Operators who keep mines, wind farms and island plants running lose days waiting for a bearing, a valve or a pump. The part weighs a few kilograms and the road or boat takes half a day. They want an uncrewed cargo aircraft that takes off and lands vertically on a cleared patch of ground and flies between sites on a fixed wing.

Each aircraft is built to order for one operator, who sends it out by van with a crew of two. They rig it, load it, change its energy store by hand and send it off, often in rain. They already own chargers for 24-cell lithium packs. Landing sites are rough, with stubble and some mud, and nobody is there to catch a bad touchdown.

The maker is a small aircraft workshop. It can machine, turn, cut sheet, weld, laminate, form plastics, print, work wood and assemble electronics, and it has ordinary suppliers for castings, mouldings, heat treatment and plating.

| Need | Target or limit |
|---|---|
| Output | 40 a year |
| Take-off mass | 75 kg, of which 20 kg is cargo |
| Cargo box | 220 x 120 mm, 170 mm high |
| Range with full cargo | 150 km, with a fifth of the energy left |
| One motor stopped in hover | still lands under control |
| Span | 5.5 m at most |
| Van floor, aircraft dismantled | 3.3 x 1.5 m |
| Loads | 3.8 g in flight; 3 g on landing, with a foot dragging |
| Turning blades above level ground | 100 mm at least |
| Heaviest piece of the aircraft lifted by hand between flights | 15 kg |
| Weather | rain, -10 to 40 °C |
| Supply | 88.8 V nominal |
| Selling price | €90,000; tooling for the outer shape €80,000 in all |

The designer's answer:

**Hovering briefly, flying far**

The range settles the layout. Hovering 75 kg (736 N) on rotors that fit the van takes about 12 kW. A pure multicopter at 20 m/s needs 2.1 hours for 150 km, so 25 kWh, which in lithium packs weighs more than the whole aircraft. I need a wing. Tilting rotors would save motors, but with four of them one stopped motor ends the hover. I choose eight fixed lift rotors and one pusher. Nothing tilts, and the rotors stop in cruise.

I estimate cruise at 35 m/s on 2.5 kW. Then 150 km takes 1.19 h and 3.0 kWh, and two minutes of hover add 0.4 kWh. Packs of 35 and 17 Ah at 88.8 V hold 4.6 kWh, which leaves about a quarter. One pack would weigh 17.9 kg, too much to lift out, so there are two, of 12 and 5.9 kg. The cargo lies between them with its centre at y 1027 (in mm aft of the front rotors), against an estimated centre of gravity at 1026, so loading doesn't change the trim.

**Eight rotors on two booms**

The booms stand 1200 mm apart, each with four 711 mm rotors. Rows 1 and 2 are 750 apart, which leaves 39 between discs. A fourth row at the same pitch behind the third would stand at y 2530. The rows' mean station is already 1185, behind the centre of gravity, which is why the front rotors must pull 115 N and the last only 72. Moving the last row back makes that worse. I put it at y 2210 on top of fins, 139 mm higher, where its discs overlap the third row's.

A front rotor takes about 3.7 N m in hover, and the motor is rated at 4. At its 6.5 N m peak the thrust is 115 x 6.5 / 3.7 = 202 N. With a front motor out I estimate that one rotor must give 172 N, so the reserve is there for a short landing. Each shaft runs in two 12 x 24 x 6 bearings, for which 200 N of thrust is light.

Yaw from rotor drag alone is weak. Shifting 40 N within the first and last pairs gives 5 N m. Leaning those rows 6 degrees outward adds 8.4 N of side force at each end, or 18 N m more, so I need no rudders.

A tail behind would leave the boom noses as 1.2 m cantilevers. A canard ties them to the fuselage and trims the aircraft too. At peak thrust each canard spar holds 175 N. Over 527 mm, on a 15 x 1.5 tube of 196 mm³, that is 470 MPa. Aluminium has no margin there, so the spars are 42CrMo4, tempered.

**Skins that fit the price**

Carbon laminate would be lightest. But there are fourteen skins to an aircraft, 560 a year, and at half a day of lay-up each that is 280 working days. I vacuum form them in polycarbonate instead: 1.5 mm on fuselage and booms, 1 mm on wing and canard. Each body parts along one plane, and the boom shells and the lower fuselage shell have 1.8 degrees of draft. Injection moulds for shells this long would use up the tooling money. The nose, fins, covers, coamings and control surfaces are printed in PA12, which needs no tools and allows sleeves and bosses inside.

Polycarbonate is too soft to carry the wings and booms, so metal does. The centre spar is a 30 x 40 x 4 box of 6061-T6. At 3.8 g I estimate 1,000 N m in the middle, over 4,996 mm³, so 200 MPa against a yield of about 240. A 2 mm wall would see 340 and fail.

Each boom has a 25 x 30 x 2 keel. A 3 g landing puts 447 N on each rear leg. Without help the keel would reach about 250 MPa at its bolt holes behind the spar, so a 25 mm deep spine lies on it there, back to y 1500. Just behind that, 447 N x 550 mm / 1,699 mm³ = 145 MPa. A dragging foot adds 0.5 x 447 N x 314 mm / 1,699 mm³ = 41 MPa, and the last rivet holes, at y 1488, see at most 321 N m / 1,490 mm³ = 216 MPa.

In the fuselage, plywood frames and floors carry packs and cargo into the shells. The deck is open for 1.1 m, so an aluminium sill rail under each edge takes the compression.

**Landing on one front foot**

The nose leg takes 1,313 N at 3 g. If the foot drags with a friction of 0.5, the 14 mm bar sees 1,313 x 0.5 x 242 / 269 = 590 MPa at its socket. That again means tempered 42CrMo4. The foot slides on the leg against a 110 N/mm buffer, 4 mm compressed when parked and 12 at 3 g. The rear legs are 7075 bar, glued into the keels.

**Wings that come off**

A long span keeps the drag of lift low, so I use 4.97 m of the 5.5 allowed. A one-piece wing won't go in the van. Each outer wing has a 7075 tongue, 20 x 31.4, that slides into the centre spar and is held by two M6 bolts from below; a 10 mm dowel takes the twist. With about 770 N on the panel, 734 mm out, the tongue sees 170 MPa. Foam cores back the thin skins.

The ailerons see at most 750 Pa x 0.033 m² x 23 mm = 0.6 N m, the elevators 0.2. All four use the same 2.5 N m servo. The aileron servo sits on its own hatch cover, and the elevator servos drive their shafts directly in the nose.

The pusher needs about 2.1 kW at 6,500 rpm, or 3.1 N m, from a motor rated at 3.5. Its propeller is 508 mm across, on an axis 382 above the ground; one of 610 would pass only 77 over it. It hangs on a 4 mm aluminium firewall. I estimate the first critical speed near 11,000 rpm, against a top speed of 7,500; that is to be tested. Two blades also shake it twice a turn, so it may resonate at 5,500 rpm, which the controller must then skip.

**Power, heat and water**

Hover draws 135 A. A 350 A contactor feeds each boom with 68 A on 16 mm² cable behind a 100 A fuse, and a block in the boom splits it behind 40 A fuses. The lift controllers lie on thermal pads on the keels, which take their heat. The pusher's controller runs all flight, so its heat sink stands out of the belly. Two CAN buses reach every controller. Motors, controllers, servos, packs and rotors are bought.

Rain that enters the booms runs under the formers to drains under the boom's three motors. Over 30 K a boom's top grows 1.3 mm each way more than its keel, so the screws through it sit in 8 x 5 slots, except for the middle row.

**Building and servicing it**

Frames, spar and floors go into the lower shell. The nose with its canard and then the booms join it, the harness is laid, and the upper shells close it. The wings are built apart. Packs, boards and elevator servos come out through the deck, six lift motors from the booms and the last two from the fins' pods.

**Check**

- Output: 560 formed skins a year, two or three a working day; to be tested on a first batch.
- Mass: 75 kg with 20 kg of cargo, by estimate, with nothing to spare; to be weighed.
- Cargo box: met; the hatch opening is 251 x 173 mm, and the box has over 230 mm from floor to cover.
- Range: about 27% left after 150 km, by estimate; to be tested. Keeping a fifth takes 3.4 / 0.8 = 4.25 kWh, so cold or age may cost the packs only 8%; their capacity at -10 °C is to be worked out, and they may need warming.
- One motor out: 172 N needed, 200 available, but 172 N draws about 22 x (172 / 115)^1.5 = 40 A, the full rating of that motor's fuse, which may blow and stop a second rotor. Not met until the lift branches have 60 A fuses, with fuse blocks and branch cables checked for them, and it is shown that a shorted controller blows its own fuse before the boom's 100 A one; then to be tested. Until then the model keeps its 40 A fuses, as a short that blew the boom's fuse would stop four rotors.
- Span: met, 4.97 m.
- Van: met. The body is 2.92 x 1.34 m with its blades along the booms; the wings, 2.07 m long, lie under it on either side of the fuselage.
- 3.8 g and 3 g: stresses are below yield, at most 590 MPa of about 900 in steel and 216 of 240 in 6061; to be proved by load and drop tests.
- Blades above ground: met, 128 mm under the pusher.
- Mud and stubble: not met. The parked nose foot puts 438 N on a 23 mm disc, 1.05 MPa, where soft clay bears under 0.1. It needs a pad about 90 mm across, and the rear feet, with 149 N or 0.36 MPa each, need pads of about 55 mm; none are in the model yet, and the buyer must say how high the stubble is.
- Lifted by hand: met, 12 kg.
- Rain and temperature: to be tested. The motors have no shaft seals, so they need sealed bearings.
- Supply: met, 24 cells in series.
- Price and tooling: not costed; quotes are needed before release. Formed skins, printed fairings and sawn tube serve them.

With the motors 8 mm above the keels, the blades would pass only about 7 mm over the booms at their roots, and with the fins' leading edges at y 2150, level with the third row's tips, those tips would pass 13 from them; aircraft practice asks for about 13 and 25, as a blade that strikes can throw splinters at the crew. So the motors stand 15 above the keels and those edges at y 2162, which leaves about 14 and 25.

Some weak spots remain open. The canard stalls at about 30 m/s, close under cruise: at 35 it stalls from (35 / 30)² = 1.36 g, a 43 degree bank. Gust and turn limits must be worked out, and the canard enlarged if they are too tight. The covers are screwed, so a change of both packs means twelve screws. With one 12 V supply out and all four servos at rated torque without pause, I estimate the joining diodes at 143 °C against a limit of 150, too close to trust until they are measured under that load; if they run hotter, they need better cooling.

design.py (build123d, millimetres) builds the pieces and their assembly, and ends with product, the parts list, where each made piece names the folder of its shop programs. Its other words: bodies: what moves as one, the first standing still; joins: how the copies of a body hold; joints: a tree, each at 0 in the pose drawn; loops: pins that close a linkage; order: each copy with the way it comes from, and how far; show: about six seconds of the product at work; carries: the load of its use; yearly: how many are made in a year; spec: the ratings, loads, sizes and flows of such a product; drives: what moves each axis; tools: tool points with their payload; balances: it walks, flies, swims or balances; harnesses: wires and cables with their ends, holds and runs, cut to length; tolerances: datums, sizes and fits that matter, by piece. Part 1 of 5:

FILE: design.py
"""Lift-plus-cruise cargo drone of 75 kg: canard, long wing, two booms, eight lift rotors and a pusher."""

import math
from bisect import bisect
from collections import namedtuple
from functools import cache

from build123d import *


# x runs to port, y aft from the front rotors. Heights in the tables count from the datum plane, where the shells part.
DATUM = 342
PORT, STARBOARD = SIDES = (1, -1)
SHELL = 1.5
SKIN = 1.0
PRINTED = 1.8
BOND = 0.1  # glue line between cut faces
BED = 0.15  # glue line on the free side of a formed shell
DRAFT = 1.8  # of the formed shells' sides
SPLIT = 0.16  # glue line between two halves
PAINT = 0.04
SEAM = 0.6  # gap round a cover
BLUNT = 1.0  # land on a printed edge that would run out to nothing

# Fuselage: y, half width, bottom, top, widest line, fullness above and below, lean of the top
HULL = (
    (14, 17, 4, 38, 21, 2, 2, 0),
    (50, 38, -9, 43, 16, 2, 2.3, 0),
    (90, 59, -26, 47, 11, 2.1, 2.8, 0),
    (135, 77, -61, 51, 6, 2.2, 3.2, 0),
    (200, 92, -82, 55, 2, 2.3, 3.2, 0),
    (290, 104, -101, 62, 0, 2.5, 3.3, 0),
    (430, 112, -122, 75, 0, 2.7, 3.4, 0),
    (560, 116, -134, 90, 0, 2.8, 3.5, 0),
    (880, 117, -142, 131, 0, 2.7, 3.5, 0),
    (1120, 116, -140, 154, 0, 2.6, 3.5, 0),
    (1260, 114, -133, 146, 0, 2.7, 3.5, 0),
    (1400, 109, -115, 122, 0, 2.8, 3.4, 0),  # tail
    (1490, 80, -62, 104, 0, 2.4, 2.6, 0),
    (1560, 47, -7, 87, 40, 2, 2, 0),
)
NOSE_END, TAIL_START = 300, 1490
HATCH_SEAMS = (NOSE_END, 560, 880, 1175, 1400)
HATCH_HALF, HATCH_FRONT_HALF, HATCH_CORNER = 94, 82, 20
INTAKE_HALF, INTAKE_TOP, INTAKE_DEPTH, INTAKE_END, INTAKE_CORNER = 63, -27, 32, 156, 6
LEDGE_T, LEDGE_END = 1.2, 116  # the ledge over the intake; the canard's root walls end with it

# Aerofoils: station, leading edge, trailing edge, thickness, camber
EDGE = 0.6  # half the thickness of a trailing edge
ROOT_X, JOINT_FOIL = 116, (1094, 1381, 45, 7, EDGE)
INNER_WING = (  # a sixth figure widens the trailing edge into the fillet; stations near ROOT_X follow the fuselage's side
    (114.5, 905, 1470, 166, 15, 26),
    (ROOT_X, 932, 1456, 146, 14, 16),
    (118, 954, 1446, 129, 13, 9),
    (124, 982, 1432, 106, 12, 3.5),
    (134, 1003, 1420, 89, 10.5, 1.2),
    (152, 1023, 1409, 73, 9, EDGE),
    (190, 1046, 1397, 58, 7.7, EDGE),
    (250, 1063, 1386, 50, 7, EDGE),
    (400, 1083, 1383, 47, 7, EDGE),
    (515, *JOINT_FOIL),
    (550, *JOINT_FOIL),
)
GATHER, GATHER_X = 0.22, 145  # extra wall allowed at the fillet's trailing edge, and where that ends
BOOM_X, STUB = 600, 70
STUB_FILLET = ((20, 1085, 1390, 54, 2, 8), (30, 1087, 1388, 51, 3.5, 6), (35, 1091, 1384, 47.5, 5.5, 2.5), (41, 1093, 1382, 45.5, 6.7, 1), (52, *JOINT_FOIL), (90, *JOINT_FOIL))
WING_STUB = (*[(-x, *rest) for x, *rest in STUB_FILLET[::-1]], *STUB_FILLET)
AILERON_Y, DIHEDRAL, WING_LENGTH, ROOT_GAP = 1310, 3.3, 1760, 4
WING = ((0, -216, 71, 45, 7), (WING_LENGTH, -72, 24, 14, 2))  # y from the aileron's hinge line
WING_TIP = (WING[1], (WING_LENGTH + 14, -71, 24, 14, 3), (WING_LENGTH + 28, -70, 26, 16, 5), (WING_LENGTH + 42, -68, 30, 19, 7))
BULB_X = WING_LENGTH + 40
BULB = ((-74, 12, -5, 19, 7, 2, 2, 0), (-45, 14, -7, 21, 7, 2, 2, 0), (0, 11, -6, 16, 5, 2, 2, 0), (48, 6, -4, 8, 2, 2, 2, 0))
CANARD_Y, CANARD_Z, ANHEDRAL, INCIDENCE = 198, -9, 2.6, 4
CANARD_ROOT, CANARD_TIP = 150, 528
CANARD = ((CANARD_ROOT, -104, 40, 23, 3), (CANARD_TIP, -83, 32, 19, 3))  # y from the elevator's hinge line
CANARD_BLEND = ((60, -142, 85, 62, 3), (85, -121, 60, 39, 3), (110, -109, 46, 27, 3), CANARD[0])
CANARD_CUFF = (CANARD[1], (548, -85, 35, 21, 3), (564, -92, 44, 27, 5), (582, -106, 60, 38, 9))
CUFF_HEEL = ((565, -102), (574, -72), (578, -42), (581, 0), (580, 32), (575, 64))  # where a cuff ends under the boom, in plan

# Booms and tail
BOOM_SECTION = (33, -48, 25, 0, 2.3, 2.7, 0)
BOOM = (
    (-95, 49, -40, 30, 0, 3, 2.3, 6),
    (10, 49, -48, 29, 0, 3.6, 2.7, 6),
    (90, 40, -48, 27, 0, 2.8, 2.7, 3),
    (190, *BOOM_SECTION),
    (610, *BOOM_SECTION),
    (730, 46, -48, 28, 0, 3.6, 2.7, -1),
    (770, 46, -48, 28, 0, 3.6, 2.7, -1),
    (900, *BOOM_SECTION),
    (1020, *BOOM_SECTION),
    (1190, 36, -48, 37, 0, 2.4, 2.9, 0),
    (1440, *BOOM_SECTION),
    (1665, *BOOM_SECTION),
    (1760, 47, -48, 28, 0, 3.6, 2.7, -1),
    (1800, 47, -48, 28, 0, 3.6, 2.7, -1),
    (1930, *BOOM_SECTION),
    (2000, *BOOM_SECTION),
)
BOOM_NOSE, BOOM_END = 80, BOOM[-1][0]
BOOM_TAIL = ((BOOM_END - 30, *BOOM_SECTION), (BOOM_END + 10, *BOOM_SECTION), (2100, 30, -48, 19, -6, 2.2, 2.7, 0),
             (2230, 26, -48, 8, -14, 2.1, 2.7, 0), (2340, 24, -45, 5, -18, 2, 2.2, 0))
FIN = ((-5, 2148, 2285, 19, 0), (115, 2176, 2303, 18, 0))  # by height; 25 behind the third row's tips
POD = ((2135, 51, 90, 167, 132, 3.2, 2.2, 6), (2235, 51, 90, 167, 132, 3.6, 2.3, 6), (2300, 36, 102, 161, 134, 2.6, 2.1, 4), (2365, 16, 122, 150, 136, 2, 2, 0))
FOOT_TOP = 39 - DATUM
LOWER_FIN = ((FOOT_TOP, 2034, 2084, 20, 0), (-25, 2004, 2200, 27, 0))
NOSE_LEG_Y, REAR_LEG_Y = 328, 2050
NOSE_FAIRING = ((FOOT_TOP, 315, 352, 24, 0), (-215, 312, 362, 20, 0), (-135, 307, 376, 17, 0), (-95, 304, 386, 17, 0))
SCREW_ROWS, SCREW_TURNS = (235, 490, 990), (63, 90, 117)
LID_SLOT = (8, 5)  # a boom's top grows 1.3 each way from its middle row over 30 K
SLOT_W, SLOT_PITCH, SLOT_FROM, SLOT_TO = 6, 15, -87, -66

# Rotors: y, height of the motor's base, outward lean, turning sense on the port side (1: anticlockwise from above)
ROTORS = ((0, 2, 6, -1), (750, 2, -3, 1), (1780, 2, -3, -1), (2210, 141, 6, 1))
PARKED = {PORT: (-43, -25, -36, -38), STARBOARD: (25, 38, 38, 36)}
MOTOR_D, MOTOR_H, WELL_D, WELL_RISE = 82, 43, 87, 18
ROTOR_D, ROTOR_PITCH, HUB_D, HUB_H = 711, 234, 42, 10  # 28 x 9.2 inch
BLADE = ((0.04, 26, 7), (0.12, 32, 6), (0.22, 46, 5), (0.35, 52, 4), (0.55, 45, 3), (0.75, 33, 2), (0.92, 21, 1.5), (1, 10, 1))  # share of the radius, chord, thickness
CONING = 1
PUSHER_D, PUSHER_PITCH, PUSHER_HUB_H, PUSHER_MOTOR_H, PUSHER_ANGLE = 508, 381, 15, 78, 18  # 20 x 15 inch
PUSHER_BLADE = ((0.06, 24, 11), (0.15, 30, 10), (0.3, 42, 7), (0.5, 44, 5), (0.75, 35, 4), (0.92, 24, 2), (1, 12, 1))
PUSHER_Z = HULL[-1][4]

ON_DATUM = Pos(0, 0, DATUM)
BOOM_AT = {s: Pos(s * BOOM_X, 0, DATUM) for s in SIDES}
WING_AT = {s: Pos(s * (BOOM_X + STUB + ROOT_GAP), AILERON_Y, DATUM) * Rot(0, -s * DIHEDRAL, 0) for s in SIDES}
CANARD_AT = {s: Pos(0, CANARD_Y, DATUM + CANARD_Z) * Rot(0, s * ANHEDRAL, 0) * Rot(-INCIDENCE, 0, 0) for s in SIDES}
CANARD_IN_HULL = {s: ON_DATUM.inverse() * CANARD_AT[s] for s in SIDES}

# Fuselage structure
PLY, THIN_PLY = 6, 3
LEAST_SLOT = 4.5  # that the laser cuts in a frame; epoxy fills it beside a thinner tab
LIP = 8  # bonded lap of a fairing under a shell
SPAR_Y, SPAR_W, SPAR_H, SPAR_WALL, SPAR_BOTTOM = 1192, 30, 40, 4, -13
SPAR_HALF = BOOM_X + STUB - 1
FRAME_Y = (NOSE_END + LIP + 3, HATCH_SEAMS[1] - PLY / 2, HATCH_SEAMS[2] - PLY / 2, SPAR_Y - SPAR_W / 2 - BOND - PLY, HATCH_SEAMS[4] - PLY / 2)  # front faces
FRAME_WINDOW = ((76, -40, 60), (76, -70, 26), (40, -58, 62), (76, -76, 140), (60, 2, 110))  # half width, sill, top
FRAME_RING, FRAME_WEB = 22, 8
CABLE_WAY_X, CABLE_WAYS = 84, ((-62, -28), (-8, 64))
TORQUE_X, TORQUE_T, TORQUE_RING, TORQUE_TABS = 86.5, 3, 18, ((-6, 12), (24, 42))
LONGERON_X, LONGERON_D, TUBE_WALL = 95, 10, 1
LONGERON_Z = SPAR_BOTTOM - LONGERON_D / 2 - BOND
FLOOR_Z, FLOOR_HALF, TAB_X, TAB_W = (-78, -112, -112, -92), 78, 40, 30
SHELF_Z, SHELF_HALF, SHELF_L = 44, 62, 58
PACK_L, PACK_Y = (192, 120), (680, 1270)  # the larger pack lies ahead, for balance
PACK_W, PACK_H, PACK_EDGE, PEG_D, PEG_PITCH = 168, 188, 12, 10, (110, 70)
PACK_SOCKET_Z, PACK_SOCKET_L = PACK_H + 12, 35
HANDLE_X, HANDLE_WELL, HANDLE_W = 52, (34, 92, 10), 20
STRAP_W, STRAP_T, STRAP_OFFSET, CARGO_STRAP_OFFSET = 25, 1.2, (58, 36), 80
CARGO_Y = (FRAME_Y[2] + PLY + FRAME_Y[3]) / 2
SILL_T, SILL_OUT, SILL_IN, SILL_END_Z, BOW_W = 2.5, 9, 7.5, 64, 22
RAIL_X, RAIL_T, RAIL_H, RAIL_LAP = 89, 2, 18, 12
GASKET_IN, GASKET_W, GASKET_GROOVE = 2, 4, 1.2  # foam tape 2 thick, squeezed by a third
STRIP_W, STRIP_T, STRIP_BLUNT_X = 20, 1.2, 170  # joining strip behind a seam
COVER_SCREWS = (((68, 324), (72, 547)), ((42, 573), (63, 573), (39, 867), (84, 867)), ((58, 893), (58, 1162)), ((58, 1188), (58, 1387)))
FIREWALL_T, COLLAR_L = 4, 14
SINK_Y, SINK_W, SINK_L, SINK_BASE, SINK_FINS, SINK_PITCH, SINK_FIN_T, SINK_FIN_H = 1360, 100, 40, 5, 11, 6.8, 2, 48
SINK_WINDOW = (SINK_FINS * SINK_PITCH - 2.8, SINK_L + 6)
DRAIN_Y, DRAIN_D = (548, 868, 900, 1190), 4
NOSE_DRAIN_Y = NOSE_END - LIP - DRAIN_D
ROOT_RIB_X, END_RIB_X = 246, (BOOM_X - STUB - PLY - 0.5, BOOM_X - STUB + 0.5, SPAR_HALF - PLY)
POWER_Y, SIGNAL_Y, WAY_Z = 1132, 1262, 6  # where cables pass the ribs
DOWEL_Y, DOWEL_Z, DOWEL_D, DOWEL_L, DOWEL_OUT = 1303, 3, 10, 40, 18

# Legs
LEG_D, LEG_BORE, SHANK_D, FOOT_H, LEG_SEAT = 14, 14.25, 20, 11, 12
LEG_BOTTOM, SHANK_H = FOOT_TOP - LEG_SEAT, FOOT_TOP + DATUM - FOOT_H
LEG_PIN_D, LEG_PIN_L = 8, 4
SLIDER_D, SLIDER_L, SLIDER_FLOOR, SLIDER_ROOM = 18, 86, 22, 13  # the nose foot slides on its leg
BUFFER_D, BUFFER_L, BUFFER_STUD = 12, 36, 8  # 40 free, 36 parked, 28 at 3 g
BUFFER_Z = FOOT_H + SLIDER_FLOOR
DOUBLER_W, DOUBLER_T = 100, 2
SOCKET_W, SOCKET_L, SOCKET_BOTTOM, SOCKET_H, SOCKET_DEPTH = 40, 32, -100, 52, 44
SOCKET_SCREWS = [(x, z) for x in (-14, 14) for z in (10, 42)]
BRACE_T, BRACE_KNEE, BRACE_TAB, BRACE_SCREWS = 3, (400, -113), (-104, -90), ((24, 8), (24, 44))

# Boom structure
KEEL_W, KEEL_H, KEEL_WALL, KEEL_FROM, KEEL_TO = 25, 30, 2, -14, 2224
KEEL_TOP = SPAR_BOTTOM
KEEL_Z = KEEL_TOP - KEEL_H / 2
SPINE_H, SPINE_TO, SPINE_MITRE, SPINE_RIVETS = 25, 1500, 60, (1472, 1488)
FORMER_Y, FORMER_T, FORMER_BOW = (*SCREW_ROWS, 1450, 1658, 1982), 3, 12
LIMBER_W, LIMBER_H = 8, 2
POST_Y, POST_W, POST_L = -55, 16, 14
BLOCK_L, BLOCK_H = 28, 12
RIVET_HOLE, RIVET_HEAD, RIVET_HEAD_T, RIVET_BORE, RIVET_NECK, RIVET_L = 5, 8, 0.8, 3.7, 4.5, 8.2  # blind rivet nut M3
MOUNT_W, MOUNT_PLATE, MOUNT_CORNER, MOUNT_L, MOUNT_H, MOUNT_BORE, CHEEK, CHEEK_ROOT = 48, 4, 6, 26, 31, 16, 6, 8
MOUNT_SLOT, CROSS_PITCH, CROSS_DROP = KEEL_W + 0.1, 14, 8
ESC_Y, ESC_WAY = (320, 915, 1600, 1902), (-1, -1, 1, 1)  # the way that its phase leads leave
ESC_L, ESC_W, ESC_H, ESC_HOLES, ESC_EAR, ESC_PLUG_Z, ESC_CAN_Y = 80, 32, 16, 90, 2.5, 10.5, 28
FUSE_BLOCK_Y, FUSE_BLOCK, FUSE_BLOCK_HOLES = 1065, (36, 50, 27), 60
SADDLE_T, SADDLE_HALF, SADDLE_FOOT, SADDLE_STRAP, SADDLE_BOLTS = 20, 60, 13, 6, (-51, -31, 31, 51)
SPINE_FROM = SPAR_Y + SPAR_W / 2 + SADDLE_STRAP + BOND
NUT_BAR_H, CRUSH_D, CRUSH_WALL = 12, 12, 2.5
CUFF_BOLTS, CUFF_BOSS_D = (122, 168), 12
FIN_SPAR_D, FIN_SPAR_L, FIN_SLEEVES = 12, 154, ((BOOM_END + 20, REAR_LEG_Y + 15), (KEEL_TO - 32, KEEL_TO + 3))
FIN_SPAR_WALL, FIN_HEAD_H = 2, 32
FIN_SPAR_AT = Pos(0, ROTORS[3][0], KEEL_TOP - KEEL_H)
MOTOR_RISE = ROTORS[0][1] - KEEL_TOP

# Motors
BASE_PCD, HUB_PCD, PILOT_D, SHAFT_D, LEAD_R = 50, 23, 10, 12, 33
BASE_H, BEARING_D, BEARING_W, STATOR_D, SLOTS, POLES = 7, 24, 6, 72, 18, 20  # 6901 bearings
CLAMP_D, CLAMP_T = 36, 4
SPINNER_L, SPINNER_TIP_D, SPINNER_R, SPINNER_BAND, SPINNER_SEAT = 38, 8, 48, 8, 19

# Outer wing and canard structure
TONGUE_T, TONGUE_IN, TONGUE_OUT, WING_BOLT_X = 20, 254, 190, (450, BOOM_X)
TONGUE_H = SPAR_H - 2 * SPAR_WALL - 0.6
CAP_T, CAP_W, CAP_X, CAP_Y = 3, (30, 8), (LIP + 1, WING_LENGTH - LIP - 1), (-120, -41)
CAP_SCREWS, CAP_SINK = (12, 34, 56, 78, 100), 9  # along a cap; ISO 10642 M4
FORK_X, FORK_R, FORK_TIP = 142, 6, 2.5  # the joiner's end tapers in two prongs, with the web between them
LIGHT_WAY_X, LIGHT_D, LIGHT_ENTRY_Y = 470, 16, -50
CORE_END, CORE_CHANNEL, PLUG_POCKET, LEAD_POCKET_X = 0.88, 19, (28, 125, -22), 490  # share of the chord; room for the wires behind the spar
WING_X, TONGUE_Z = BOOM_X + STUB + ROOT_GAP, SPAR_BOTTOM + SPAR_H / 2
SPAR_SWEEP = math.degrees(math.atan2(CAP_Y[1] - CAP_Y[0], CAP_X[1] - CAP_X[0]))
AILERON_X, AILERON_Z, ELEVATOR_Z, END_GAP, COVE = (600, 1342), 1.4, 1.2, 0.6, 5
HINGE_D, HINGE_PLAY, HINGE_RIB_T, FLAP_WALL = 6, 0.3, 6, 1
AILERON_WEB_Y, ELEVATOR_WEB_Y = -11, -8.5
MID_HINGE_X, EYE_D, EYE_FOOT = sum(AILERON_X) / 2, 11, 24
SERVO_Y, SERVO_Z, HORN, HORN_T, LINK_T = -39, 3.6, 24, 6, 2
SERVO_L, SERVO_W, SERVO_UP, SERVO_DOWN, SERVO_AXIS, SERVO_EARS, SERVO_EAR_T = 40, 20, 11, 27, 10, 54, 2.5  # standard servo case
SERVO_HOLES = [(SERVO_AXIS - SERVO_L / 2 + x, y) for x in (-24, 24) for y in (-5, 5)]  # 48 x 10
SPLINE_D, SPLINE_TEETH, SPLINE_TOP, ARM_TOP = 5.9, 25, 15, 17.5  # 25T servo spline
ARM_SLOT = (AILERON_X[0] + ARM_TOP - 0.5, SERVO_Y, 12, 26)
SERVO_HATCH, SERVO_COVER_T, SERVO_POST_TOP, BRIDGE_IN, BRIDGE_OUT, BRIDGE_TOP = (552, 644, -79, -18), 2, 12, 13, 10, -2
SERVO_COVER_SCREWS = [(x, y) for x in (SERVO_HATCH[0] + 7, SERVO_HATCH[1] - 7) for y in (-70, -28)]
BRIDGE_X = (SERVO_HATCH[0] - BRIDGE_OUT, SERVO_HATCH[1] + BRIDGE_OUT)
CANARD_SPAR_D, CANARD_SPAR_WALL, CANARD_SPAR_Y, CANARD_SPAR_Z, CANARD_SPAR_X = 15, 1.5, -54, 3, (8, 556)
CARRY_HALF, CARRY_BAR, CARRY_Z, CARRY_BORE, CANARD_NOSE = 60, 25, -3.5, 15.25, 9
CANARD_RIB_X, ELEVATOR_SERVO_X, COUPLER_L = 340, 48, 27
LINK_L, GRUB_Z = math.hypot(SERVO_Y, SERVO_Z - AILERON_Z), SERVO_UP + COUPLER_L - 4.5
CROSS_PIN_D, CROSS_PIN_Z, CROSS_PIN_SEAT = 2.5, GRUB_Z - 6, 5
ELEVATOR_SHAFT_X = (ELEVATOR_SERVO_X + ARM_TOP + 4.5, CANARD_TIP + 12)  # the coupler slides 4 outboard, off the spline, to free the servo
PAD_Y, PAD_SCREWS = 157, (CARRY_Z - 7, CARRY_Z + 7)
AERIAL_X, AERIAL_Y, AERIAL_D, AERIAL_L = 207, -76, 6, 26
PITOT_BAND, PITOT_CONE_L, PITOT_TIP_D, PITOT_SPIGOT_D, PITOT_SPIGOT_L, PITOT_D, PITOT_L = 3, 26, 10, 16, 9, 6, 76

# Electrics
TRAY_Y, TRAY_W, TRAY_L, TRAY_T, DAMPER_H, STANDOFF_H, BOARD_T = 462, 154, 104, 3, 15, 8, 1.6
DAMPERS = [(x, TRAY_Y + y) for x in (-68, 68) for y in (-25, 25)]
FLIGHT_BOARD, POWER_BOARD, BOARD_MARGIN, BOARD_CORNER = (120, 100), (144, 84), 5, 3
POWER_BOARD_Y = 822
TRAY_Z = FLOOR_Z[0] + DAMPER_H
RADIO = (36, 50, 14)
RANGEFINDER, RANGEFINDER_EARS, RANGEFINDER_EAR_T = (36, 30), 50, 3
RADIO_XY, RANGEFINDER_Y, RANGEFINDER_D, ARMING_Y, ARMING_D, GNSS_X = (46, 370), 480, 22, 402, 16, 32
PANEL_HALF, PANEL_Z, PANEL_T = 60, (-40, 82), 10
PANEL_SCREWS = [(x, z) for x in (-52, 52) for z in (-33, 76)]
GUARD_Y, GUARD_BOTTOM, GUARD_GAP, GUARD_FOOT, GUARD_SCREWS, GUARD_WAY = 778, -78, 6, 3, [(-30, 70), (30, 70)], (6, 88)
CONTACTOR_Z, CONTACTOR_H, CONTACTOR_POLES, CONTACTOR_EARS = 30, 40, 36, 66
BAR_T, BAR_W, BAR_HALF, BAR_TAPS, LUG_T = 6, 16, 40, (-32, -16, 16, 32), 1
CONTACTOR_BODY, FUSE_H, GUARD_SLOT = (54, 64), 22, (20, 30)
RETURN_X, RETURN_Z, INSULATOR_Z, INSULATOR_H = 46, (-28, 70), 4, 20
RETURN_TAPS = {"front pack": (46, 48), "rear pack": (-46, 62), PORT: (46, 24), STARBOARD: (-46, 24), "pusher": (30, -20), "board": (-30, -20)}
LINK_NETS = "+12VB GND MAIN STOP PRECHARGE GND +12VA +12VB GND V_PACK V_LOAD GND GND +12VA".split()
CAN_NETS = "CAN1_H CAN1_L CAN2_H CAN2_L".split()
FLIGHT_SOCKETS = {  # what it serves, family, place on the flight board, nets from pin 1 on
    "J1": ("Power board", "Micro-Fit", 0, 45, LINK_NETS),
    "J2": ("Port", "XH", 37, 43, CAN_NETS + "PWM1 SERVO1 GND +LIGHTS LIGHT_RETURN".split()),
    "J3": ("Starboard", "XH", -37, 43, CAN_NETS + "PWM2 SERVO2 GND +LIGHTS LIGHT_RETURN".split()),
    "J4": ("Pusher", "GH", -18.7, 44, CAN_NETS),
    "J5": ("Port elevator", "XH", 44, -42, "PWM3 SERVO3 GND".split()),
    "J6": ("Starboard elevator", "XH", -44, -42, "PWM4 SERVO4 GND".split()),
    "J7": ("Pitot", "GH", 0, -43, "+5V_NAV1 SCL1 SDA1 GND".split()),
    "J8": ("Port receiver", "GH", 15, -43, "+5V_NAV1 GNSS1_TX GNSS1_RX SCL1 SDA1 GND".split()),
    "J9": ("Starboard receiver", "GH", -15, -43, "+5V_NAV2 GNSS2_TX GNSS2_RX SCL2 SDA2 GND".split()),
    "J10": ("Radio", "GH", 30, -43, "+5V_RADIO RADIO_TX RADIO_RX GND".split()),
    "J11": ("Rangefinder", "GH", -30, -43, "+5V_NAV2 LIDAR_TX LIDAR_RX GND".split()),
    "J12": ("Front pack", "GH", 18.7, 44, CAN_NETS),
}

TAKE_OFF_MASS, PAYLOAD, THROW = 75, 20, 20  # kg, kg, degrees of each control surface
PITCH = {2.5: 0.45, 3: 0.5, 4: 0.7, 5: 0.8, 6: 1}
ON_BASE = (Align.CENTER, Align.CENTER, Align.MIN)
CUT, KEEP = Mode.SUBTRACT, Mode.INTERSECT
Bore = namedtuple("Bore", "at along d depth thread sink reamed", defaults=[0, 0, False])  # thread: its tapped length; sink: its countersink across


# ---------------------------------------------------------------- lofting
def tan(degrees):
    return math.tan(math.radians(degrees))


def steps(first, last, pitch):
    count = max(round(abs(last - first) / pitch), 1)
    return [first + (last - first) * k / count for k in range(count + 1)]


@cache
def row_at(rows, s):
    """A table's values at station s, on curves that pass through its rows and never overshoot them."""
    rates = [[(v - u) / (b[0] - a[0]) for u, v in zip(a[1:], b[1:])] for a, b in zip(rows, rows[1:])]
    slopes = [rates[0], *([2 * p * q / (p + q) if p * q > 0 else 0 for p, q in zip(a, b)] for a, b in zip(rates, rates[1:])), rates[-1]]
    k = min(max(bisect([r[0] for r in rows], s) - 1, 0), len(rows) - 2)
    h = rows[k + 1][0] - rows[k][0]
    t = (s - rows[k][0]) / h
    return [(1 + 2 * t) * (1 - t) ** 2 * a + t * (1 - t) ** 2 * h * p + t * t * (3 - 2 * t) * b + t * t * (t - 1) * h * q
            for a, b, p, q in zip(rows[k][1:], rows[k + 1][1:], slopes[k], slopes[k + 1])]


def hoop_point(rows, y, turn, wall=0.0, shrink=1.0):
    """A point of a body's section at y, wall inside its surface; turn counts from the port side, upward."""
    half, bottom, top, mid, above, below, lean = row_at(rows, y)
    if wall or shrink < 1:
        normal, centre = on_body(rows, y, turn).z_dir, Vector(0, y, mid)
        outward = Vector(normal.X, 0, normal.Z)
        return centre + (hoop_point(rows, y, turn) - outward * wall / outward.length**2 - centre) * shrink
    c, s = math.cos(math.radians(turn)), math.sin(math.radians(turn))
    power, high = (above, top - mid) if s > 0 else (below, mid - bottom)
    r = (abs(c) ** power + abs(s) ** power) ** (-1 / power)
    draft = 0 if rows is HULL and s > 0 else high * abs(r * s) * tan(DRAFT)
    x = (half - draft) * r * c
    return Vector(x, y, mid + high * r * s - x * tan(lean) * max(r * s, 0))


def hull_side(y, z):
    """Half the fuselage's width at that height."""
    half, bottom, top, mid, above, below, _ = row_at(HULL, y)
    power, high = (above, top - mid) if z > mid else (below, bottom - mid)
    return (half + min(z - mid, 0) * tan(DRAFT)) * (1 - ((z - mid) / high) ** power) ** (1 / power)


def hull_z(x, y, side, wall):
    """Height of the deck (1) or the belly (-1) at (x, y), wall inside it."""
    low, high = 0, 90
    while high - low > 1e-4:
        point = hoop_point(HULL, y, side * (low + high) / 2, wall)
        low, high = ((low + high) / 2, high) if point.X > x else (low, (low + high) / 2)
    return point.Z


def hoop(rows, y, wall=0.0, shrink=1.0, flat=False):
    count = 40 if rows is HULL else 28
    points = [hoop_point(rows, y, 360 * k / count - 90, wall, shrink) for k in range(count)]
    return Wire([Edge.make_spline([(p.X, p.Z) if flat else p for p in points], periodic=True, parameters=list(range(count + 1)))])


def on_body(rows, y, turn):
    """The plane that touches a body at that point, z outward."""
    round_way = hoop_point(rows, y, turn + 0.1) - hoop_point(rows, y, turn - 0.1)
    long_way = hoop_point(rows, y + 0.5, turn) - hoop_point(rows, y - 0.5, turn)
    return Plane(hoop_point(rows, y, turn), round_way, long_way.cross(round_way))


def on_deck(x, y):
    """That plane on top of the fuselage, over (x, y)."""
    half, _, _, _, power, _, _ = row_at(HULL, y)
    return on_body(HULL, y, math.degrees(math.atan2((1 - abs(x / half) ** power) ** (1 / power), x / half)))


@cache
def barrel(rows, first, last, wall=0.0, nose=0, tail=0, pitch=25):
    """A smooth body along y, wall inside the table's surface; nose and tail are the depths of its domed ends."""
    arc = [math.radians(a) for a in (4, 16, 30, 45, 60, 75)]
    front = [(first + nose - (nose - wall) * math.cos(a), math.sin(a)) for a in arc if nose]
    back = [(last - tail + (tail - wall) * math.cos(a), math.sin(a)) for a in arc[::-1] if tail]
    middle = [(y, 1) for y in steps(first + nose, last - tail, pitch)]
    return Solid.make_loft([hoop(rows, y, wall, shrink) for y, shrink in front + middle + back])


def foil_point(rows, s, t, wall=0.0):
    """(y, z) on the aerofoil at station s, wall inside it: t is 1 and -1 at the upper and lower trailing edge, 0 at the nose."""
    if wall:
        here = Vector(foil_point(rows, s, t))
        way = (Vector(foil_point(rows, s, t + 0.001)) - Vector(foil_point(rows, s, t - 0.001))).normalized()
        inward = Vector(way.Y, -way.X)
        flare = (Vector(foil_point(rows, s + 0.5, t)) - Vector(foil_point(rows, s - 0.5, t))).dot(inward)
        return tuple(here + inward * wall * math.hypot(1, flare))[:2]
    front, back, thick, camber, edge = (*row_at(rows, s), EDGE)[:5]
    u = t * t
    half = 5 * thick * (0.2969 * abs(t) - 0.126 * u - 0.3516 * u**2 + 0.2843 * u**3 - 0.1036 * u**4) + edge * u  # NACA thickness form
    return front + (back - front) * u, math.copysign(half, t) + 6.75 * camber * u * (1 - u) ** 2


def foil_z(rows, s, y, side, wall=0.0):
    """Height of the upper (1) or lower (-1) surface at y, wall inside it."""
    front, back = row_at(rows, s)[:2]
    return foil_point(rows, s, side * math.sqrt((y - front) / (back - front)))[1] - side * wall


def foil_end(rows, s, wall, point=foil_point):
    """The t at which the room inside an aerofoil ends."""
    low, end = 0.5, 1.0
    while wall > 0 and end - low > 1e-5:
        t = (low + end) / 2
        upper, lower = (tuple(point(rows, s, side * t, wall))[-1] for side in SIDES)
        low, end = (t, end) if upper - lower > EDGE else (low, t)
    return end


def round_foil(end):
    return [end * k / 14 * (0.6 + 0.4 * (k / 14) ** 2) for k in range(-14, 15)]


def closed_foil(points):
    return Wire([Edge.make_spline(points, parameters=list(range(len(points)))), Edge.make_line(points[-1], points[0])])


def foil(rows, s, wall=0.0, upright=False, flat=False):
    """The closed aerofoil at station s: across x, across z for a fin, or flat for a rib."""
    outline = [foil_point(rows, s, t, wall) for t in round_foil(foil_end(rows, s, wall))]
    return closed_foil([(y, z) if flat else (z, y, s) if upright else (s, y, z) for y, z in outline])


@cache
def panel(rows, stations, wall=0.0, upright=False):
    return Solid.make_loft([foil(rows, s, wall, upright) for s in stations], ruled=len(stations) == 2)


def block(x0, x1, y0, y1, z0, z1):
    return Solid.make_box(abs(x1 - x0), abs(y1 - y0), abs(z1 - z0), Plane((min(x0, x1), min(y0, y1), min(z0, z1))))


def rod(a, b, d):
    a, b = Vector(a), Vector(b)
    return Solid.make_cylinder(d / 2, (b - a).length, Plane(a, z_dir=b - a))


def filled(outline):
    """A flat outline as a face that looks up."""
    face = Face(outline)
    return face if face.normal_at().Z > 0 else -face


def drill(holes):
    for hole in holes:
        add(rod(hole.at, Vector(hole.at) + Vector(hole.along) * hole.depth, hole.d), mode=Mode.SUBTRACT)
        if hole.sink:
            add(Solid.make_cone(hole.sink / 2, 0, hole.sink / 2, Plane(hole.at, z_dir=hole.along)), mode=Mode.SUBTRACT)


def disc(d, z0, z1, mode=Mode.ADD):
    with Locations((0, 0, z0)):
        Cylinder(d / 2, z1 - z0, align=ON_BASE, mode=mode)


def pane(x0, x1, y0, y1, corner=0, mode=Mode.ADD):
    with Locations(((x0 + x1) / 2, (y0 + y1) / 2)):
        if corner:
            RectangleRounded(abs(x1 - x0), abs(y1 - y0), corner, mode=mode)
        else:
            Rectangle(abs(x1 - x0), abs(y1 - y0), mode=mode)


def mirrored(port_piece):
    with BuildPart() as piece:
        add(port_piece)
        mirror(about=Plane.YZ, mode=Mode.REPLACE)
    return piece.part


# ---------------------------------------------------------------- outer forms
BLEND_STATIONS = (114.7, 115.5, 116.5, 118, 120.3, 123.5, 128, 134, 142, 152, 164, 178, 193, 209, 227, 250, 280, 315, 350, 385, 416, 444, 470, 492, 511, 526, 539, 550)
STUB_STATIONS = (6, 15, 22, 27, 30, 32.5, 35, 37.5, 40, 42.5, 45, 47.5, 50, 53, 56, 60, 65, 70, 75, 80, 85)


def gathered(rows, s, t, wall):
    """The wall of a root fillet, which thickens toward the trailing edge, most on the under side."""
    return wall * (1 + GATHER * t**4 * (3 - t) / 4 * min(max((GATHER_X - s) / 30, 0), 1)) if rows is INNER_WING else wall


def blend_point(rows, s, t, wall=0.0):
    """A point of a wing root that runs out into its body, wall inside it along the normal."""
    if wall:
        outboard, round_way = (blend_point(rows, s + ds, t + dt) - blend_point(rows, s - ds, t - dt) for ds, dt in ((0.05, 0), (0, 0.001)))
        return blend_point(rows, s, t) - outboard.cross(round_way).normalized() * gathered(rows, s, t, wall)
    y, z = foil_point(rows, s, t)
    wrap = max(2 - s / ROOT_X, 0) ** 2 * (hull_side(y, z) - ROOT_X) if rows is INNER_WING else 0
    return Vector(s + wrap, y, z)


def blend_section(rows, s, wall):
    front, back = row_at(rows, s)[:2]
    flare = abs(row_at(rows, s + 0.05)[1] - row_at(rows, s - 0.05)[1]) / 0.1
    end = min(foil_end(rows, s, wall, blend_point), math.sqrt(1 - gathered(rows, s, 1, wall) * (math.hypot(1, flare) - flare) / (back - front)))
    close = [end * u * (1 + u**2 / 4 - u**4 / 4) for u in steps(-1, 1, 0.05)]
    return [blend_point(rows, s, t, wall) for t in (close if rows is INNER_WING else round_foil(end))]


def hull(wall=0.0):
    return barrel(HULL, NOSE_END - 30, TAIL_START + 30, wall, pitch=30)


def hull_section(y, wall, body=hull):
    """The fuselage's section at y, laid flat."""
    plane = Plane.XZ.offset(-y)
    return filled(plane.to_local_coords((body(wall) & Face.make_rect(2 * BOOM_X, 2 * BOOM_X, plane)).face()).outer_wire())


@cache
def inner_wing(wall):
    sections = [blend_section(INNER_WING, s, wall) for s in BLEND_STATIONS]
    buried, *wires = map(closed_foil, [[Vector(ROOT_X / 2, p.Y, p.Z) for p in sections[0]], *sections])
    return Solid(Shell([Face(buried), *Shell.make_loft([buried, wires[0]], ruled=True).faces(), *Shell.make_loft(wires).faces(), Face(wires[-1])]))


@cache
def centre_body(wall=0.0):
    """Fuselage and inner wings in one, a little longer and wider than the shells that are cut from it."""
    wing = inner_wing(wall)
    return hull(wall).fuse(wing, wing.mirror(Plane.YZ))


@cache
def boom_body(wall=0.0):
    """The port boom with its two wing stubs, likewise."""
    stations = (*[-s for s in STUB_STATIONS[::-1]], *STUB_STATIONS)
    stubs = Solid.make_loft([closed_foil(blend_section(WING_STUB, s, wall)) for s in stations])
    return barrel(BOOM, BOOM[0][0], BOOM_END + 15, wall, nose=BOOM_NOSE).fuse(stubs)


def nose_cone(wall=0.0):
    return barrel(HULL, HULL[0][0] + 5 * wall, NOSE_END - 2 * BOND + wall, wall, pitch=12 if wall else 18)


@cache
def nose_body(wall=0.0):
    stub = panel(CANARD_BLEND, tuple(steps(CANARD_BLEND[0][0], CANARD_ROOT - 2 * wall - BOND, 12)), wall).moved(CANARD_IN_HULL[PORT])
    return nose_cone(wall).fuse(stub, stub.mirror(Plane.YZ))


def boom_tail(wall=0.0):
    return barrel(BOOM_TAIL, BOOM_END + 2 * BOND - abs(wall), BOOM_TAIL[-1][0], wall, tail=110)


def pod(wall=0.0):
    return barrel(POD, POD[0][0], POD[-1][0], wall, nose=65, tail=30, pitch=14)


def fin_body(wall=0.0):
    rows = tuple((z, front + 3 * wall, back - 8 * wall, thick - 2 * wall, 0) for z, front, back, thick, _ in FIN)
    return boom_tail(wall).fuse(panel(rows, (FIN[0][0] - 9, FIN[1][0] + 8), 0, True), pod(wall))


def propeller(diameter, pitch, sections, hub_h, coning):
    """Two blades along x that push toward +z when they turn anticlockwise."""
    wires = []
    for share in steps(sections[0][0], 1, 0.08):
        chord, thick = row_at(sections, share)
        r = share * diameter / 2
        twist = math.degrees(math.atan(pitch / (2 * math.pi * r))) * min((share - sections[0][0]) / 0.2, 1) ** 1.5
        shape = (-0.4 * chord, 0.6 * chord, thick, 0.03 * chord * min(4 * share, 1))
        wires.append(foil(((0, *shape), (1, *shape)), 0).moved(Pos(r, 0, hub_h / 2 + r * tan(coning)) * Rot(twist, 0, 180)))
    blade = Solid.make_loft(wires)
    with BuildPart() as prop:
        Cylinder(HUB_D / 2, hub_h, align=ON_BASE)
        with PolarLocations(0, 2):
            add(blade)
        Hole(PILOT_D / 2 + 0.02)
        with PolarLocations(HUB_PCD / 2, 4, 45):
            Hole(1.6)
    return prop.part


# ---------------------------------------------------------------- fuselage shells and covers
def hatch_half(y):
    return min(HATCH_FRONT_HALF + (HATCH_HALF - HATCH_FRONT_HALF) * (y - NOSE_END) / (HATCH_SEAMS[1] - NOSE_END), HATCH_HALF)


def hatch_plan(first, last, grow=0.0, corner=0.0):
    """The long opening in the deck between two stations, seen from above."""
    side = [(hatch_half(y) + grow, y) for y in (first, *[y for y in HATCH_SEAMS[1:2] if first < y < last], last)]
    with BuildSketch() as plan:
        Polygon(*side, *[(-x, y) for x, y in side[::-1]], align=None)
        if corner:
            fillet(plan.vertices().group_by(Axis.Y)[-1], corner)
    return plan.sketch


def hatch_opening():
    return hatch_plan(NOSE_END - 20, HATCH_SEAMS[-1], corner=HATCH_CORNER)


def sink_opening():
    with BuildSketch() as plan, Locations((0, SINK_Y)):
        RectangleRounded(*SINK_WINDOW, 3)
    return plan.sketch


def cover_plan(bay):
    return hatch_plan(HATCH_SEAMS[bay] + SEAM / 2, HATCH_SEAMS[bay + 1] - SEAM / 2, -SEAM, HATCH_CORNER * (bay == 3))


def cover_seats(bay):
    return [on_deck(s * x, y) for x, y in COVER_SCREWS[bay] for s in SIDES]


def pierce(seat, d):
    """A hole through a shell, square to it."""
    return Bore(seat.origin + seat.z_dir, -seat.z_dir, d, 5)


def cover_holes(bay):
    return [pierce(seat, 3.4) for seat in cover_seats(bay)]


def belly_holes():
    upward = [(0, NOSE_LEG_Y, row_at(HULL, NOSE_LEG_Y)[1], LEG_D + 1), (0, RANGEFINDER_Y, row_at(HULL, RANGEFINDER_Y)[1], RANGEFINDER_D + 1),
              *[(s * WING_BOLT_X[0], SPAR_Y, SPAR_BOTTOM - 3, 12) for s in SIDES]]
    square = [(ARMING_Y, ARMING_D + 0.25), *[(y, DRAIN_D) for y in DRAIN_Y]]
    return [Bore((x, y, z - 3), (0, 0, 1), d, 8) for x, y, z, d in upward] + [pierce(on_body(HULL, y, -90), d) for y, d in square]


@cache
def centre_shell():
    return centre_body() - centre_body(SHELL)


def centre_half(side):
    half = BOOM_X - STUB - 2 * BOND
    return block(-half, half, NOSE_END, TAIL_START - BOND, side * SPLIT / 2, side * 200)


def make_upper_shell():
    with BuildPart() as shell:
        add(centre_shell())
        add(centre_half(1), mode=KEEP)
        extrude(hatch_opening(), 200, mode=CUT)
    return shell.part


def make_lower_shell():
    with BuildPart() as shell:
        add(centre_shell())
        add(centre_half(-1), mode=KEEP)
        extrude(sink_opening(), -200, mode=CUT)
        drill(belly_holes())
    return shell.part


@cache
def seam_lining():
    return centre_body(SHELL + BED) - centre_body(SHELL + BED + STRIP_T)


@cache
def seam_strip(k):
    """Bonded behind the seam of the shells, which it locates and laps: along two bays, then round the inner wing's leading edge."""
    x = ((LONGERON_X, ROOT_RIB_X), (ROOT_RIB_X + PLY, END_RIB_X[0]))[k == 3]
    y = (FRAME_Y[k] + PLY, FRAME_Y[k + 1]) if k < 2 else (FRAME_Y[2] + PLY, POWER_Y)
    with BuildPart() as strip:
        add(block(x[0] + 0.5, x[1] - 0.5, y[0] + 0.5, y[1] - 0.5, -STRIP_W / 2, STRIP_W / 2))
        if k > 1:  # blunt edges, where the wing is thin
            with BuildSketch():
                edge = [(s, row_at(INNER_WING, s)[0] + STRIP_W / 2) for s in steps(max(x[0], STRIP_BLUNT_X), x[1], 45)]
                Polygon(*edge, (x[1], SPAR_Y), (edge[0][0], SPAR_Y), align=None)
            extrude(amount=STRIP_W, both=True, mode=CUT)
        add(seam_lining(), mode=KEEP)
    return strip.part


def make_port_avionics_strip():
    return seam_strip(0)


def make_starboard_avionics_strip():
    return mirrored(seam_strip(0))


def make_port_battery_strip():
    return seam_strip(1)


def make_starboard_battery_strip():
    return mirrored(seam_strip(1))


def make_port_fillet_strip():
    return seam_strip(2)


def make_starboard_fillet_strip():
    return mirrored(seam_strip(2))


def make_port_wing_strip():
    return seam_strip(3)


def make_starboard_wing_strip():
    return mirrored(seam_strip(3))


def cover(bay):
    with BuildPart() as lid:
        extrude(cover_plan(bay), 200)
        add(hull(), mode=KEEP)
        add(hull(SHELL), mode=CUT)
        drill(cover_holes(bay))
    return lid.part


def coaming_ends(bay):
    return HATCH_SEAMS[bay] + (BOND / 2 if bay else LIP + 0.5), HATCH_SEAMS[bay + 1] - BOND / 2


@cache
def gasket_groove(bay):
    first, last = coaming_ends(bay)
    with BuildPart() as groove:
        for inset, mode in ((GASKET_IN, Mode.ADD), (GASKET_IN + GASKET_W, CUT)):
            extrude(hatch_plan(first + inset, last - inset, -inset, (HATCH_CORNER - inset) * (bay == 3)), 200, mode=mode)
        add(hull(SHELL + BED + GASKET_GROOVE), mode=CUT)
    return groove.part


def gasket(bay):
    with BuildPart() as tape:
        add(gasket_groove(bay))
        add(hull(SHELL), mode=KEEP)
    return tape.part


def rail_top(y):
    return hull_z(RAIL_X + RAIL_T, y, 1, SHELL + BED + SILL_T + 2 * BOND)


def rail_band(first, last, above, below):
    """A band that follows the hatch's sill, seen from the side."""
    upper, lower = ([(y, rail_top(y) + shift) for y in steps(first, last, 30)] for shift in (above, -below))
    return filled(Wire([Edge.make_spline(upper), Edge.make_line(upper[-1], lower[-1]), Edge.make_spline(lower[::-1]), Edge.make_line(lower[0], upper[0])]))


def make_sill_rail():
    """Runs under the edge of all four hatches, and carries the compression that the open deck can't."""
    with BuildPart() as rail:
        extrude(rail_band(FRAME_Y[0], FRAME_Y[-1] + PLY, 0, RAIL_H), RAIL_T)
    return rail.part


def sill_trim(first, last, grow, wall, reach, corner=0):
    """All that lies within reach above (or below) the line where the hatch's side, grown so much, meets the hull, wall inside it."""
    side = [(hatch_half(y) + grow, y) for y in steps(first, last - corner, 15)]
    side += [(side[-1][0] - corner + math.sqrt(corner**2 - along**2), last - corner + along) for along in steps(0, 0.9 * corner, 3)[1:] if corner]
    line = [(y, hull_z(x, y, 1, wall)) for x, y in side]
    with BuildPart() as trim:
        with BuildSketch(Plane.YZ):
            with BuildLine():
                Spline(*line)
                Polyline(line[-1], *[(y, z + reach) for y, z in (line[-1], line[0])], line[0])
            make_face()
        extrude(amount=ROOT_X, both=True)
    return trim.part


def groove_trim(bay):
    """Takes the crest off the outer wall of the gasket's groove."""
    first, last = coaming_ends(bay)
    crest, inset = GASKET_IN - BLUNT, GASKET_IN + BOND
    with BuildPart() as trim:
        add(sill_trim(first + inset, last - (crest if bay == 3 else inset), -crest, SHELL + BED, 30, (HATCH_CORNER - crest) * (bay == 3)))
        extrude(hatch_plan(first, last - inset * (bay == 3), -inset, (HATCH_CORNER - inset) * (bay == 3)), 200, mode=CUT)
    return trim.part


def coaming(bay):
    """The rim under a cover, with a boss for each screw's insert, a groove for the gasket and a flange for each sill rail."""
    first, last = coaming_ends(bay)
    flange = rail_band(FRAME_Y[bay] + PLY + 1, FRAME_Y[bay + 1] - 1, 12, RAIL_LAP)
    with BuildPart() as rim:
        extrude(hatch_plan(first, last + SILL_OUT * (bay == 3), SILL_OUT), 200)
        extrude(hatch_plan(first + BOW_W, last - BOW_W, -SILL_IN), 200, mode=CUT)
        add(hull(SHELL + BED + SILL_T), mode=CUT)
        if bay < 2:  # a land on the lower edge
            add(sill_trim(first - 1, last + 1, SILL_OUT - BLUNT, SHELL + BED + SILL_T, -30), mode=CUT)
        for x in (RAIL_X - BOND - PRINTED, BOND - RAIL_X):
            extrude(Plane.YZ.offset(x) * flange, PRINTED)
        with Locations(*cover_seats(bay)):
            disc(9, -9, -2)
            disc(4, -10, 0, CUT)
        add(hull(SHELL + BED), mode=KEEP)
        add(gasket_groove(bay), mode=CUT)
        if bay:  # lands on both lips of the groove, where the sides are steep
            add(sill_trim(first + BOW_W, last - BOW_W, BLUNT - SILL_IN, SHELL + BED, 30), mode=CUT)
            add(groove_trim(bay), mode=CUT)
        if bay == 2:  # a blunt lower edge, where the sides are steep
            fore, aft = (on_deck(HATCH_HALF + SILL_OUT + SHELL, y).origin.Z - 1 for y in (first, last))
            split(bisect_by=Plane((0, first, fore), z_dir=(0, fore - aft, last - first)))
        if bay == 3:
            split(bisect_by=Plane((0, HATCH_SEAMS[-1], SILL_END_Z), z_dir=(0, tan(5), 1)))
    return rim.part


def make_avionics_cover():
    return cover(0)


def make_battery_cover():
    return cover(1)


def make_cargo_cover():
    return cover(2)


def make_rear_cover():
    return cover(3)


def make_avionics_coaming():
    return coaming(0)


def make_battery_coaming():
    return coaming(1)


def make_cargo_coaming():
    return coaming(2)


def make_rear_coaming():
    return coaming(3)


# ---------------------------------------------------------------- nose
def intake_prism(grow, last):
    with BuildPart() as prism:
        with BuildSketch(Plane.XZ) as mouth:
            side = [(INTAKE_HALF + 5, INTAKE_TOP), (INTAKE_HALF - 13, INTAKE_TOP - INTAKE_DEPTH + 8)]
            Polygon((0, INTAKE_TOP - INTAKE_DEPTH - 3), *side[::-1], *[(-x, z) for x, z in side], align=None)
            for level, radius in zip(mouth.vertices().group_by(Axis.Y), (130, 35, INTAKE_CORNER)):
                fillet(mouth.vertices().filter_by_position(Axis.Y, level[0].Y - 0.01, level[0].Y + 0.01), radius)
            if grow:
                offset(amount=grow)
        extrude(amount=-last)
    return prism.part


def mouth_trim(grow, side):
    """Blunts an upper (1) or lower (-1) edge of the intake's mouth: what lies ahead of the line where the duct, grown so much, meets the chin."""
    outline = intake_prism(grow, INTAKE_END).faces().sort_by(Axis.Y)[0].outer_wire()
    on_edge = lambda p: p.Z > INTAKE_TOP + grow - 0.01 if side > 0 else p.Z < INTAKE_TOP - INTAKE_CORNER + BLUNT
    half = sorted((p for p in outline.positions(steps(0, 1, 0.01)[1:]) if p.X > 1 and on_edge(p)), key=lambda p: (round(p.Z, 2), p.X))
    with BuildPart() as trim:
        for p in [*[Vector(-p.X, 0, p.Z) for p in half[::-1]], *half]:
            edge = min((hit for hit, _ in nose_cone().find_intersection_points(Axis(p, (0, 1, 0)))), key=lambda hit: hit.Y)
            with BuildSketch(Plane(edge, (0, 1, 0), outline.tangent_at(p))):
                pane(-4, 0, -1.5 * BLUNT, 1.5 * BLUNT)
        loft()
    return trim.part


def canard_rod(x0, x1, y, z, d):
    return rod((x0, y, z), (x1, y, z), d)


def canard_plug(x0, x1):
    """What the canard's skins are bonded onto at each end."""
    return panel(CANARD, (x0, x1), SKIN + BED) & block(x0 - 1, x1 + 1, -200, ELEVATOR_WEB_Y, -30, 30)


def canard_root_wall():
    """Shuts the canard's root where it stands clear of the nose, whose flank ends in it."""
    x = CANARD_BLEND[0][0]
    with BuildPart() as wall:
        add(panel(CANARD_BLEND, (x, x + PRINTED), PRINTED / 2))
        split(bisect_by=Plane.XZ.offset(CANARD_Y - LEDGE_END))
    return wall.part


def both_sides(port_shape):
    shape = port_shape.moved(CANARD_IN_HULL[PORT])
    return [shape, shape.mirror(Plane.YZ)]

def make_nose():
    tip, web_y = HULL[0], PAD_Y - CARRY_BAR - BOND - 1.5
    spar = (CANARD_SPAR_Y, CANARD_SPAR_Z)
    with BuildPart() as nose:
        add(nose_body())
        add(nose_body(PRINTED), mode=CUT)
        add(barrel(HULL, NOSE_END - LIP, NOSE_END + LIP, SHELL + BED, pitch=4) - barrel(HULL, NOSE_END - LIP - 1, NOSE_END + LIP + 1, 2 * PRINTED, pitch=4))
        add(barrel(HULL, web_y - 1.5, web_y + 1.5, PRINTED / 2) & block(-60, 60, 0, NOSE_END, INTAKE_TOP + 4, 100))  # web that carries the canard joiner
        add(both_sides(canard_root_wall()))
        add(intake_prism(PRINTED + 1.5 * BOND + LEDGE_T, LEDGE_END) & barrel(HULL, 70, LEDGE_END + 1, PRINTED / 2, pitch=8))  # ledge for the intake's roof
        add(both_sides(canard_rod(CANARD_ROOT - 30, CANARD_ROOT - 2, *spar, CANARD_SPAR_D + 3.5)))
        add(both_sides(canard_plug(CANARD_ROOT - 2, CANARD_ROOT + LIP)))
        add(both_sides(canard_rod(CANARD_SPAR_X[0], CANARD_ROOT + 10, *spar, CANARD_SPAR_D + 2 * BOND)), mode=CUT)
        add(both_sides(canard_rod(CANARD_ROOT - 8, CANARD_ROOT + 1, 0, ELEVATOR_Z, HINGE_D + HINGE_PLAY)), mode=CUT)
        add(both_sides(canard_rod(CANARD_ROOT - 8, CANARD_ROOT + 10, AERIAL_Y, CANARD_SPAR_Z, 11)), mode=CUT)
        add(intake_prism(PRINTED + 1.5 * BOND, INTAKE_END + 1), mode=CUT)
        add(mouth_trim(PRINTED + 1.5 * BOND + BLUNT, -1), mode=CUT)  # the seam is filled flush before painting
        drill([Bore((0, tip[0] - 1, tip[4]), (0, 1, 0), PITOT_SPIGOT_D + 2 * BOND, 12), Bore((0, web_y - 3, 25), (0, 1, 0), 22, 6)])
        drill([pierce(on_body(HULL, NOSE_DRAIN_Y, -90), DRAIN_D)])  # lets out the spray that passes the intake
    return nose.part


def canard_joiner_holes():
    spars = [[(CANARD_IN_HULL[s] * Pos(s * x, CANARD_SPAR_Y, CANARD_SPAR_Z)).position for x in (CARRY_HALF + 1, CANARD_SPAR_X[0])] for s in SIDES]
    return ([Bore(mouth, (floor - mouth).normalized(), CARRY_BORE, CARRY_HALF + 1 - CANARD_SPAR_X[0]) for mouth, floor in spars]
            + [Bore((0, PAD_Y, z), (0, -1, 0), 3, 11, 9) for z in PAD_SCREWS])


def make_canard_joiner():
    """Makes one beam of the two canard spars, which hold the booms' noses."""
    with BuildPart() as joiner:
        with Locations((0, PAD_Y - CARRY_BAR / 2, CARRY_Z)):
            Box(2 * CARRY_HALF, CARRY_BAR, CARRY_BAR)
        drill(canard_joiner_holes())
    return joiner.part


def make_intake():
    with BuildPart() as duct:
        add(intake_prism(PRINTED, INTAKE_END))
        add(intake_prism(0, INTAKE_END - PRINTED), mode=CUT)
        with BuildSketch(Plane.XY.offset(INTAKE_TOP)):  # air turns up through the roof; rain meets the blind end and runs out
            with Locations((0, INTAKE_END - 16)), GridLocations(7, 0, 15, 1):
                SlotOverall(14, 3.5, rotation=90)
        extrude(amount=PRINTED, mode=CUT)
        add(nose_body(), mode=KEEP)
        add([mouth_trim(PRINTED - BLUNT, 1), mouth_trim(BLUNT, -1)], mode=CUT)
    return duct.part


def make_pitot_cone():
    with BuildPart() as cone:
        with BuildSketch(Plane.XZ):
            base, spigot = HULL[0][1], PITOT_SPIGOT_D / 2
            Polygon((0, -PITOT_SPIGOT_L), (spigot - 0.5, -PITOT_SPIGOT_L), (spigot, 0.5 - PITOT_SPIGOT_L), (spigot, 0), (base, 0), (base, PITOT_BAND),
                    (PITOT_TIP_D / 2, PITOT_CONE_L), (0, PITOT_CONE_L), align=None)
        revolve(axis=Axis.Z)
        Hole((PITOT_D + BOND) / 2)
    return cone.part


def elevator_servo_plane(side):
    return Plane((side * ELEVATOR_SERVO_X, 0, ELEVATOR_Z), (0, -1, 0), (side, 0, 0))


def servo_window():
    """Cuts a servo's window and pilot holes, in the servo's own coordinates."""
    with Locations((SERVO_AXIS - SERVO_L / 2, 0)):
        Box(SERVO_L + 0.6, SERVO_W + 0.6, 20, mode=CUT)
    with Locations(*SERVO_HOLES):
        Hole(2.3 / 2, 10)


def make_servo_bracket():
    seats = [CANARD_IN_HULL[s] * elevator_servo_plane(s).location for s in SIDES]
    with BuildPart() as bracket:
        add(block(-ELEVATOR_SERVO_X - 2, ELEVATOR_SERVO_X + 2, PAD_Y, PAD_Y + 4, -23, 8))
        with Locations(*seats):
            with Locations((-1.5, 0, -HINGE_RIB_T / 2)):
                Box(81, SERVO_W + 8, HINGE_RIB_T)
            servo_window()
        drill([Bore((0, PAD_Y, z), (0, 1, 0), 3.2, 4) for z in PAD_SCREWS])
    return bracket.part


# ---------------------------------------------------------------- frames and floors
def tab_slots(top):
    with Locations((0, top - PLY / 2)), GridLocations(2 * TAB_X, 0, 2, 1):
        Rectangle(TAB_W + 2 * BOND, PLY + 2 * BOND, mode=CUT)
